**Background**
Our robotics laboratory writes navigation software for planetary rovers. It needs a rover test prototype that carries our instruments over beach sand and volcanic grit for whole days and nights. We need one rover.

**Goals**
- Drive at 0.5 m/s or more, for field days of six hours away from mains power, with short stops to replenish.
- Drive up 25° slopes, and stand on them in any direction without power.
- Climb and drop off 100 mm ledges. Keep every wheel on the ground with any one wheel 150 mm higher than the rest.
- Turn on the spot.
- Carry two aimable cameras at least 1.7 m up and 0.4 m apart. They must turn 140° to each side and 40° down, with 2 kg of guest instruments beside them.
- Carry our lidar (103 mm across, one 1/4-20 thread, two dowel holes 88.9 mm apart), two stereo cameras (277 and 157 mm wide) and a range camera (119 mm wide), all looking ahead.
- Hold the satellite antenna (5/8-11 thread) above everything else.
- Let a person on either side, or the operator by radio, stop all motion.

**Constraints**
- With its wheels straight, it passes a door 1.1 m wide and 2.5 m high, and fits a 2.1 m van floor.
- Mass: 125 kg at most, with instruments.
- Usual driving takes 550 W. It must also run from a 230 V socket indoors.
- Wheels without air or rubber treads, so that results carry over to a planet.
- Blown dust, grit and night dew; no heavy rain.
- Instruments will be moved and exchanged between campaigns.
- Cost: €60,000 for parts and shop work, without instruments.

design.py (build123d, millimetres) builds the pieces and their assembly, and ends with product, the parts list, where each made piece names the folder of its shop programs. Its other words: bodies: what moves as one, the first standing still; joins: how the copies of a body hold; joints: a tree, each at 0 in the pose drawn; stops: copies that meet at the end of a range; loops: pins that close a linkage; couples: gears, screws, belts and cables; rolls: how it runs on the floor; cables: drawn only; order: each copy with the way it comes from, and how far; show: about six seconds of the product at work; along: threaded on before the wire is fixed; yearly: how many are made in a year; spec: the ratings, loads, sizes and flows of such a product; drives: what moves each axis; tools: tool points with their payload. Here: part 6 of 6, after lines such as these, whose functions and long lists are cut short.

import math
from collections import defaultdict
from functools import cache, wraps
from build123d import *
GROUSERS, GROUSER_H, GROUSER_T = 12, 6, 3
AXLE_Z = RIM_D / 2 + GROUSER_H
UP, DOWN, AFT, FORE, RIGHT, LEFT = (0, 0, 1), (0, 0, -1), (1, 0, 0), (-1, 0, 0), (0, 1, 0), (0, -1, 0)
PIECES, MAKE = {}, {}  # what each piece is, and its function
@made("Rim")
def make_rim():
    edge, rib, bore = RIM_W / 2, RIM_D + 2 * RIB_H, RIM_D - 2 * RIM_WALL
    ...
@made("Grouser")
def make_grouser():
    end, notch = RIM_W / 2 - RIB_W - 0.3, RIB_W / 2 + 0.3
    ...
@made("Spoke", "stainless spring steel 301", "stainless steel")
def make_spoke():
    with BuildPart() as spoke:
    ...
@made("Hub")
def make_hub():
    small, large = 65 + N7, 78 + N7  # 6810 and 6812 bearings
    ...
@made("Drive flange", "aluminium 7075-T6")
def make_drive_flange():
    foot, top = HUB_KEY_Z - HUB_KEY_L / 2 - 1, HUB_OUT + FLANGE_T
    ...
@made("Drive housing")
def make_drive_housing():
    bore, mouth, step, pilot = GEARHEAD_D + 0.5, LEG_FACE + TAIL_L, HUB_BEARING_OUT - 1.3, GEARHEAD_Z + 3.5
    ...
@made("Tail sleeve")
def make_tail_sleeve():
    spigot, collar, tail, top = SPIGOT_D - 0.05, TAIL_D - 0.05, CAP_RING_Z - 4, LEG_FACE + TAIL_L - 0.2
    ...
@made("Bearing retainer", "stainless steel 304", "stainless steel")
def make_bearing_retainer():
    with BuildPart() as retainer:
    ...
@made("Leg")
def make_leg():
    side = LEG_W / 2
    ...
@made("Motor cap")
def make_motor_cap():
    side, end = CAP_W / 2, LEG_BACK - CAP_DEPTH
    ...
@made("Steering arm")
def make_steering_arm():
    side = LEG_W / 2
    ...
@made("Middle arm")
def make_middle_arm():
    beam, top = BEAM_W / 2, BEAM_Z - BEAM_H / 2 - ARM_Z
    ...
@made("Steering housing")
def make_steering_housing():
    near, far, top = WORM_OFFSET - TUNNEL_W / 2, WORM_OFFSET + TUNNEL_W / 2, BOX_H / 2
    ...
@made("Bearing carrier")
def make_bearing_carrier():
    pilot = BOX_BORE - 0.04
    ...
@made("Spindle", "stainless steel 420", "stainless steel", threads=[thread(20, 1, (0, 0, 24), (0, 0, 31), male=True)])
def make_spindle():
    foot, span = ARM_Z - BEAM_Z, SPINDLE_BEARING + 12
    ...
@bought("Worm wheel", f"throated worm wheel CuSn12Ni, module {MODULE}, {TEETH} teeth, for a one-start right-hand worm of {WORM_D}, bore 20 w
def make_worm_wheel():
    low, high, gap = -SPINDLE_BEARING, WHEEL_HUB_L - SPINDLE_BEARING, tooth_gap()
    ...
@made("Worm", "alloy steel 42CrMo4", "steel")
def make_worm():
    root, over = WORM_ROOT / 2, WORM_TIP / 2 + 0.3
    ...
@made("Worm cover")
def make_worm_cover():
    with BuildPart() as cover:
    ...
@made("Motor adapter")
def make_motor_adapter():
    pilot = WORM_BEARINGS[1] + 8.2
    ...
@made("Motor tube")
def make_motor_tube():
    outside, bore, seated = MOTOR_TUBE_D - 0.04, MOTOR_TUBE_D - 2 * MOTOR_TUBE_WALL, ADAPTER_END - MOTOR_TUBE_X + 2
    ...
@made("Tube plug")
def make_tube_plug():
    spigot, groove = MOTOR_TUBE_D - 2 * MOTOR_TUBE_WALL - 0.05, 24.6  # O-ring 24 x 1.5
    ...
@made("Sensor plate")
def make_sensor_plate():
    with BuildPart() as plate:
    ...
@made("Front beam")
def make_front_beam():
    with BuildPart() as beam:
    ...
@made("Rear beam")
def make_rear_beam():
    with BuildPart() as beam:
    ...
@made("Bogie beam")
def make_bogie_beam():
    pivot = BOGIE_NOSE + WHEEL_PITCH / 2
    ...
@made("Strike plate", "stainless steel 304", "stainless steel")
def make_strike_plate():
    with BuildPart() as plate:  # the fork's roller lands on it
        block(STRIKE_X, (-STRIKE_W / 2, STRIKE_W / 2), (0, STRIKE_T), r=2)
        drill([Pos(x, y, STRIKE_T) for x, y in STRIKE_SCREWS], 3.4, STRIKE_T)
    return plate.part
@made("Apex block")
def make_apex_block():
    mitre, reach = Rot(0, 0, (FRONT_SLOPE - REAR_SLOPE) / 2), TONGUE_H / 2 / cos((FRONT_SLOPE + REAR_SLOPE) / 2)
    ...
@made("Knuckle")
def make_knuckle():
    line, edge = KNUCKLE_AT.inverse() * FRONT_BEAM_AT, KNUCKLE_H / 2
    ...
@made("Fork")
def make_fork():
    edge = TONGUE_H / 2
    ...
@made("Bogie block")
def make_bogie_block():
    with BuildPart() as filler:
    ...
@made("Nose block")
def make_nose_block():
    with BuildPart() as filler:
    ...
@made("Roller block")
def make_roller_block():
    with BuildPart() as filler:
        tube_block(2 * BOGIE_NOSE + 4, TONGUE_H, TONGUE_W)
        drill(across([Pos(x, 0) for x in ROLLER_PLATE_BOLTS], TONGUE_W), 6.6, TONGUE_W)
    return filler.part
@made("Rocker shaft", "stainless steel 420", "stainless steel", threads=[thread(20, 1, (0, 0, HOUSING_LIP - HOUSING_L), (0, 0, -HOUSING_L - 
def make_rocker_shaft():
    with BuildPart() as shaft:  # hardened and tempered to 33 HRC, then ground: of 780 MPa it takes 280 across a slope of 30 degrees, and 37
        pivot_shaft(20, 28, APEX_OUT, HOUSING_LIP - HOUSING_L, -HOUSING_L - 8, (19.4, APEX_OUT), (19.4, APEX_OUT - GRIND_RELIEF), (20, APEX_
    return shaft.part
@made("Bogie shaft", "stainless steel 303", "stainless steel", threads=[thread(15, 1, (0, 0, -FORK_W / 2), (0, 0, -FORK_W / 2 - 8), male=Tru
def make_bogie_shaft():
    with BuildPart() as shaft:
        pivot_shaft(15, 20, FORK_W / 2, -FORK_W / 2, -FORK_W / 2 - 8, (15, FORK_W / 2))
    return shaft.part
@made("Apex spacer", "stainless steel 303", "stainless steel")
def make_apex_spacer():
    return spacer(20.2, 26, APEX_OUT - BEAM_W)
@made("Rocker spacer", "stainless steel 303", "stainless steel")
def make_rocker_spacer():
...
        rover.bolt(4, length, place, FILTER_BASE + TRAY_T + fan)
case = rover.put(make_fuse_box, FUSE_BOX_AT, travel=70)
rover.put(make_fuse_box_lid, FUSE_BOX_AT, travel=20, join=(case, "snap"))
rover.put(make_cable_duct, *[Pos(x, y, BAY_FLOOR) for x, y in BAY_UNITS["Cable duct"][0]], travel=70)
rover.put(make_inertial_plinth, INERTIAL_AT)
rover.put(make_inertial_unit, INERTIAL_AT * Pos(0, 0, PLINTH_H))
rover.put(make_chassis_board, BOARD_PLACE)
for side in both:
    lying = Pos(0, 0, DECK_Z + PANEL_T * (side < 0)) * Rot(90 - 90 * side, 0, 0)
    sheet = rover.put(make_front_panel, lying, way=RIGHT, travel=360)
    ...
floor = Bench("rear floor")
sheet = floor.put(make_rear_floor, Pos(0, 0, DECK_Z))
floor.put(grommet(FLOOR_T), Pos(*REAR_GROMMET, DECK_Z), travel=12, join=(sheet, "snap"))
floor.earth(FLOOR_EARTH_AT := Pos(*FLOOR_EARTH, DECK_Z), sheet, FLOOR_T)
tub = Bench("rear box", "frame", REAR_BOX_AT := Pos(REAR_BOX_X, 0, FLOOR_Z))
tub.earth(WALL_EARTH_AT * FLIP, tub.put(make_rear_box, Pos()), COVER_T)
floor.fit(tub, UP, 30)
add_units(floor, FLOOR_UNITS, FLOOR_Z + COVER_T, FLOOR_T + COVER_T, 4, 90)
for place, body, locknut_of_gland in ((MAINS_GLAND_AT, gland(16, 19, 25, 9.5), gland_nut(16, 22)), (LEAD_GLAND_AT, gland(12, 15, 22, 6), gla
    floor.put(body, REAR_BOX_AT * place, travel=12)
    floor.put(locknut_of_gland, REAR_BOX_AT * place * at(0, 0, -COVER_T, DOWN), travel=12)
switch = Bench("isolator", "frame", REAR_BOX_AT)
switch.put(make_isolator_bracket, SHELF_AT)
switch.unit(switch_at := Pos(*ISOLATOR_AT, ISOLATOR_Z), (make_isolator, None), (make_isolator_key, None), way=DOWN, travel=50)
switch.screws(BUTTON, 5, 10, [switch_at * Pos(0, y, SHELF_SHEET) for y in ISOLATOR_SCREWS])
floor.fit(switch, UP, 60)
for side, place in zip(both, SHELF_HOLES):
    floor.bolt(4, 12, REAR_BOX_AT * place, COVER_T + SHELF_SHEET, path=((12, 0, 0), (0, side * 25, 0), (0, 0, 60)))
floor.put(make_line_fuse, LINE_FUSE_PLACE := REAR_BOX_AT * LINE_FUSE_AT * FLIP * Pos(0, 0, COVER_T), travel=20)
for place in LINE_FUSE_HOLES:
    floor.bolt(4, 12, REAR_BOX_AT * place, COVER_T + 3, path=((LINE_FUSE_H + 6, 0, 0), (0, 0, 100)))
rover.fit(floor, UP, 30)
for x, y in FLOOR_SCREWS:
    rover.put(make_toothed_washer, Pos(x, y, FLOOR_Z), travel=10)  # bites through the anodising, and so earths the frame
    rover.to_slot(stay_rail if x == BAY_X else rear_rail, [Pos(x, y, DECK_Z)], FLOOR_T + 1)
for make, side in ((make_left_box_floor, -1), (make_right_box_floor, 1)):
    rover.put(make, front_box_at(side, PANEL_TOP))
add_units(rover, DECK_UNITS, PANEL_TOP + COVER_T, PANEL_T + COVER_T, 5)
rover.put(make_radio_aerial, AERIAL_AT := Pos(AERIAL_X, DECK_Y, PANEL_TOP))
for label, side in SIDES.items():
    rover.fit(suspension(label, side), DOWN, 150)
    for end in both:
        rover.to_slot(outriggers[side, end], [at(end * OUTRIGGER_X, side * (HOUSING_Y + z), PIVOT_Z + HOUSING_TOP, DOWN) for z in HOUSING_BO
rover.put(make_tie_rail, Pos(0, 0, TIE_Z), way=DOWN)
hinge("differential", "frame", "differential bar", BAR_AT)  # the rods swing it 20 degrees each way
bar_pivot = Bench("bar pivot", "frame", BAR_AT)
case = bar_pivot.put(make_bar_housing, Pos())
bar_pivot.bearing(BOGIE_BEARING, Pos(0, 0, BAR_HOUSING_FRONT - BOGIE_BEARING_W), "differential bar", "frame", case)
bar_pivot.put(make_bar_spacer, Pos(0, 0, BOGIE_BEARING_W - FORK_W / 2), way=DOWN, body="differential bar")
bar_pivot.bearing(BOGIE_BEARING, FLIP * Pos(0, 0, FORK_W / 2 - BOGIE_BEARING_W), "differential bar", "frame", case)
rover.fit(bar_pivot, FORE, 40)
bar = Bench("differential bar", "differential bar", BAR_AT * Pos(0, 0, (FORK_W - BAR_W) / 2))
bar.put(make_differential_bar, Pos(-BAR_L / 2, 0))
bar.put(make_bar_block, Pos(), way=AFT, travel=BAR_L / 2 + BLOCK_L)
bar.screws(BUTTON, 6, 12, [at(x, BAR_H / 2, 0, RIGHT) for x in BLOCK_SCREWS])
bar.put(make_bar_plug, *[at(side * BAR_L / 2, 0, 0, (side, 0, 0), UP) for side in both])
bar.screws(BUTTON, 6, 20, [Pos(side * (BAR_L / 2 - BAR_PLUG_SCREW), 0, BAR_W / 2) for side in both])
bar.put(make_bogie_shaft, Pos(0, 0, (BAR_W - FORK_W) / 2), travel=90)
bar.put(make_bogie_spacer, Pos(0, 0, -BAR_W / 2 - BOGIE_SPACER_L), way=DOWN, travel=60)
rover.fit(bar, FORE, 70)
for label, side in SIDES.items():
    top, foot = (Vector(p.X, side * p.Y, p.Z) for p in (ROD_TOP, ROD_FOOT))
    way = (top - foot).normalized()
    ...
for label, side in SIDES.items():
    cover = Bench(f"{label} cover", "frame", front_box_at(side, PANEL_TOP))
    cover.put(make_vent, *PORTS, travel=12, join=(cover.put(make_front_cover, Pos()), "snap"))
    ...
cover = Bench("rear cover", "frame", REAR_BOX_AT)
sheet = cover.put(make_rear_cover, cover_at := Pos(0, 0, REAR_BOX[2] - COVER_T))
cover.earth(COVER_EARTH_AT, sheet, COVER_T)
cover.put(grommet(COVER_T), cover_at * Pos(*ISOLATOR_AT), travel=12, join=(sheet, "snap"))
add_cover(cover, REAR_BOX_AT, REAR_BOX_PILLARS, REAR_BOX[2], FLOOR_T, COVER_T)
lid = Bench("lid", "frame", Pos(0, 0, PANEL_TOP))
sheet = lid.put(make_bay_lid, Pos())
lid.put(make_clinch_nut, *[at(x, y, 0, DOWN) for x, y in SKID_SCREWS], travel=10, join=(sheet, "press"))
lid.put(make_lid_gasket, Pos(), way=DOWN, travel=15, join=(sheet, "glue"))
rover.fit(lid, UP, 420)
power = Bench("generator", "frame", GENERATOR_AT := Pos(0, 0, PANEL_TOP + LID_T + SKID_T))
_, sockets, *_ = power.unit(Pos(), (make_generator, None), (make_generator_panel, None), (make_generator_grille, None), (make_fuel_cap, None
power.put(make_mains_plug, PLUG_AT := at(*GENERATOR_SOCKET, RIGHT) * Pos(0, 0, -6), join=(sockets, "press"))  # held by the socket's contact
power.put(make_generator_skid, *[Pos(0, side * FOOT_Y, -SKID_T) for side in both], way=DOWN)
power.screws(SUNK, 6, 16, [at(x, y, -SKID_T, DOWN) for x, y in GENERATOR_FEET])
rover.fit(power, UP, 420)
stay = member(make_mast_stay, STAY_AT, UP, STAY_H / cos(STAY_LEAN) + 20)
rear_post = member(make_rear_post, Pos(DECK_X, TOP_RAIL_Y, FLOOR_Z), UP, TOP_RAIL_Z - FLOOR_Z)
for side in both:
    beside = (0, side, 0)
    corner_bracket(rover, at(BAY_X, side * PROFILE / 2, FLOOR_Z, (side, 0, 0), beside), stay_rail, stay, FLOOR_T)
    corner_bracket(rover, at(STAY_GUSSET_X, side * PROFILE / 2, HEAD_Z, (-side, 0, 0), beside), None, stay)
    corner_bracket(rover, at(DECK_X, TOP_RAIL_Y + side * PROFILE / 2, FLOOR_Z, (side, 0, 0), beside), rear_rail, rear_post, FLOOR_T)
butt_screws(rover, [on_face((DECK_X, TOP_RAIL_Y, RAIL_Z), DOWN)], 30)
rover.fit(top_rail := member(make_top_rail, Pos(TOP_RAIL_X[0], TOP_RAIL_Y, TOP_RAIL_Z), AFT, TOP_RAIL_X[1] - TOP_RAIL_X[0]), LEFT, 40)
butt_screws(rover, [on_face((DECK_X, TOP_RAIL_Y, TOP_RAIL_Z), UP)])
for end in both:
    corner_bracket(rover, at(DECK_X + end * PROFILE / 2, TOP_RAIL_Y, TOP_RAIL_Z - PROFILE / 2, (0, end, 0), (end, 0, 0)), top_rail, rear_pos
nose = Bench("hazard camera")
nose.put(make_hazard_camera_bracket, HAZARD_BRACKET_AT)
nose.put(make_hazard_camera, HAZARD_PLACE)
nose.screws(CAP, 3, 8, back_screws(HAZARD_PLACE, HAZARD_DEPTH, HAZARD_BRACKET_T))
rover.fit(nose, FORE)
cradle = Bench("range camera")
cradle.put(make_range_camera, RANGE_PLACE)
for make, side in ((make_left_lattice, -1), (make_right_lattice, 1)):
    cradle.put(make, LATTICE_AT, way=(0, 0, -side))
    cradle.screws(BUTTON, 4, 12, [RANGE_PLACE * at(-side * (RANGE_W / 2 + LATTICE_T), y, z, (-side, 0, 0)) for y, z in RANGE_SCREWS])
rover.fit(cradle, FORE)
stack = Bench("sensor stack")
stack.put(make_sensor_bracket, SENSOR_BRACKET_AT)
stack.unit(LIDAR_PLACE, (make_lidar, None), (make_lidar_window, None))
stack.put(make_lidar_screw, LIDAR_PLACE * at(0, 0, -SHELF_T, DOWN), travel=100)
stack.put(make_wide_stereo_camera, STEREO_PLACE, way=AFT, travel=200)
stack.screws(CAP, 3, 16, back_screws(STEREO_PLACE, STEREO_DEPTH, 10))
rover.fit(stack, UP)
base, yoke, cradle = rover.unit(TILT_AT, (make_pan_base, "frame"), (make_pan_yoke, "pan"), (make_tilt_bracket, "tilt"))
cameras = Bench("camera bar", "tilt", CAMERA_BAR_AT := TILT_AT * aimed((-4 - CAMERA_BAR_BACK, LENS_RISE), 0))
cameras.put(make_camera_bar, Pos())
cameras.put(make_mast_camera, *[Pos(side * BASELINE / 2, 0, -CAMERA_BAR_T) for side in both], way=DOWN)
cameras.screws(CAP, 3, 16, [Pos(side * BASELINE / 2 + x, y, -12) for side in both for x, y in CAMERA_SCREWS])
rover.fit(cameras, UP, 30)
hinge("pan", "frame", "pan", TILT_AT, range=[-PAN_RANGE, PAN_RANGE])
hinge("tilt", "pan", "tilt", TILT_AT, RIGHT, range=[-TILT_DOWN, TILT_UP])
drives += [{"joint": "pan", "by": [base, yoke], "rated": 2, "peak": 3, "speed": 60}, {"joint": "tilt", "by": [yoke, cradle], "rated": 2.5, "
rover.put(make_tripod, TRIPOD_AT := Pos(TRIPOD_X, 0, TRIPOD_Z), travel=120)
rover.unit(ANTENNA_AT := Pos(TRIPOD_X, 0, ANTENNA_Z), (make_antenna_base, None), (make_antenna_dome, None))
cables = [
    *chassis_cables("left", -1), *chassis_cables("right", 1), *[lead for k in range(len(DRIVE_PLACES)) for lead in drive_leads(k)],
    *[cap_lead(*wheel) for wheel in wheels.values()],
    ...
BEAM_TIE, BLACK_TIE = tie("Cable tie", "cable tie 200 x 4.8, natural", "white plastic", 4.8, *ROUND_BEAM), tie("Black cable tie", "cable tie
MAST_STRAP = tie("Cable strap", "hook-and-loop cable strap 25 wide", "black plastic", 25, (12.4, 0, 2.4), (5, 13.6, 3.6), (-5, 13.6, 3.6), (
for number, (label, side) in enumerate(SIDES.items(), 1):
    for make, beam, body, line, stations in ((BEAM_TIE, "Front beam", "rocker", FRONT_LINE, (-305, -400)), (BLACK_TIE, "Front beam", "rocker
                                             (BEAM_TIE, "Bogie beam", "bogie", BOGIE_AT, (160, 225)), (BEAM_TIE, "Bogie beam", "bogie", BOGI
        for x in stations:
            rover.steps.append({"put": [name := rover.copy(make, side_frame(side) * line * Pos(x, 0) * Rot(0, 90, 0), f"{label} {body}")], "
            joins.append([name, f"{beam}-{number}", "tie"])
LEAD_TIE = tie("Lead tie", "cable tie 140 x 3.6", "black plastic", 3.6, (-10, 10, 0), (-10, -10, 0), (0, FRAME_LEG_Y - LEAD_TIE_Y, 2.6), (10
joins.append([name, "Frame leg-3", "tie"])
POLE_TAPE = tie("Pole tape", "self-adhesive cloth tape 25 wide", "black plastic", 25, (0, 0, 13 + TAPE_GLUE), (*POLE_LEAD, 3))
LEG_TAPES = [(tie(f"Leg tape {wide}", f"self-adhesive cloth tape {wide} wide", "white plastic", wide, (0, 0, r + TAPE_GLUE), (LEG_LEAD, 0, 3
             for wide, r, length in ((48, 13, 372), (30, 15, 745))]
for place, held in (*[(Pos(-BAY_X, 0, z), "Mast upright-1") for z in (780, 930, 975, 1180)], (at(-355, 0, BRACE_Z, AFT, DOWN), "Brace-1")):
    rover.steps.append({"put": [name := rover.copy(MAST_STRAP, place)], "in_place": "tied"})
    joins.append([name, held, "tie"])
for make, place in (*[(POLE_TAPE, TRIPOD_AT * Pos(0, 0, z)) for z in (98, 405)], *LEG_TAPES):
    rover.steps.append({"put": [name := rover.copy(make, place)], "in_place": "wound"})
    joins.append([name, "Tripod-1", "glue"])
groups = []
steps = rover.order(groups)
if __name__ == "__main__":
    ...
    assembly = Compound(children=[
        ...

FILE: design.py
        *[place * make_sensor_bracket() for place in places["Sensor bracket"]],  # Sensor bracket
        *[place * make_lidar() for place in places["Lidar"]],  # Lidar
        *[place * make_lidar_window() for place in places["Lidar window"]],  # Lidar window
        *[place * make_lidar_screw() for place in places["Lidar screw"]],  # Lidar screw
        *[place * make_wide_stereo_camera() for place in places["Wide stereo camera"]],  # Wide stereo camera
        *[place * MAKE["Cap screw M3x16"]() for place in places["Cap screw M3x16"]],  # Cap screw M3x16
        *[place * make_pan_base() for place in places["Pan base"]],  # Pan base
        *[place * make_pan_yoke() for place in places["Pan yoke"]],  # Pan yoke
        *[place * make_tilt_bracket() for place in places["Tilt bracket"]],  # Tilt bracket
        *[place * MAKE["Cap screw M6x25"]() for place in places["Cap screw M6x25"]],  # Cap screw M6x25
        *[place * make_camera_bar() for place in places["Camera bar"]],  # Camera bar
        *[place * make_mast_camera() for place in places["Mast camera"]],  # Mast camera
        *[place * MAKE["Cap screw M4x50"]() for place in places["Cap screw M4x50"]],  # Cap screw M4x50
        *[place * make_tripod() for place in places["Tripod"]],  # Tripod
        *[place * make_antenna_base() for place in places["Antenna base"]],  # Antenna base
        *[place * make_antenna_dome() for place in places["Antenna dome"]],  # Antenna dome
        *[place * MAKE["Cable tie"]() for place in places["Cable tie"]],  # Cable tie
        *[place * MAKE["Black cable tie"]() for place in places["Black cable tie"]],  # Black cable tie
        *[place * MAKE["Cable strap"]() for place in places["Cable strap"]],  # Cable strap
        *[place * MAKE["Lead tie"]() for place in places["Lead tie"]],  # Lead tie
        *[place * MAKE["Pole tape"]() for place in places["Pole tape"]],  # Pole tape
        *[place * MAKE["Leg tape 48"]() for place in places["Leg tape 48"]],  # Leg tape 48
        *[place * MAKE["Leg tape 30"]() for place in places["Leg tape 30"]],  # Leg tape 30
    ])

STRAIGHT = {f"{name} {label} steering": -spot_turn(side, end) for label, side in SIDES.items() for name, end in (("front", -1), ("rear", 1))}
RUN = 1200
product = {
    "name": "Six-wheeled planetary test rover",
    "yearly": 1,
    "pieces": {name: PIECES[name] for name in places},
    "bodies": bodies,
    "joins": joins,
    "joints": joints,
    "stops": stops,
    "loops": loops,
    "couples": couples,
    "drives": drives,
    "rolls": {"along": list(FORE), "wheels": [[f"{label} wheel", f"Rim-{k + 1}", *[f"Grouser-{k * GROUSERS + n + 1}" for n in range(GROUSERS)]] for k, label in enumerate(wheels) if "middle" in label]},
    "tools": [{"on": "Camera bar-1", "at": numbers(CAMERA_BAR_AT.position), "payload_kg": 2}],
    "cables": cables,
    "order": groups + steps,
    "show": [{"move": {"pan": 90, "tilt": -30}, "seconds": 1}, {"move": {**STRAIGHT, "pan": -90}, "seconds": 1.5},
             {"move": {"pan": 0, "tilt": -15, "roll": RUN, **{name.replace("steering", "wheel"): -round(math.degrees(RUN / AXLE_Z)) for name in STRAIGHT}}, "seconds": 2, "steady": True}],
    "spec": {"grams": 100000, "volts": 230, "watts": 550},
}
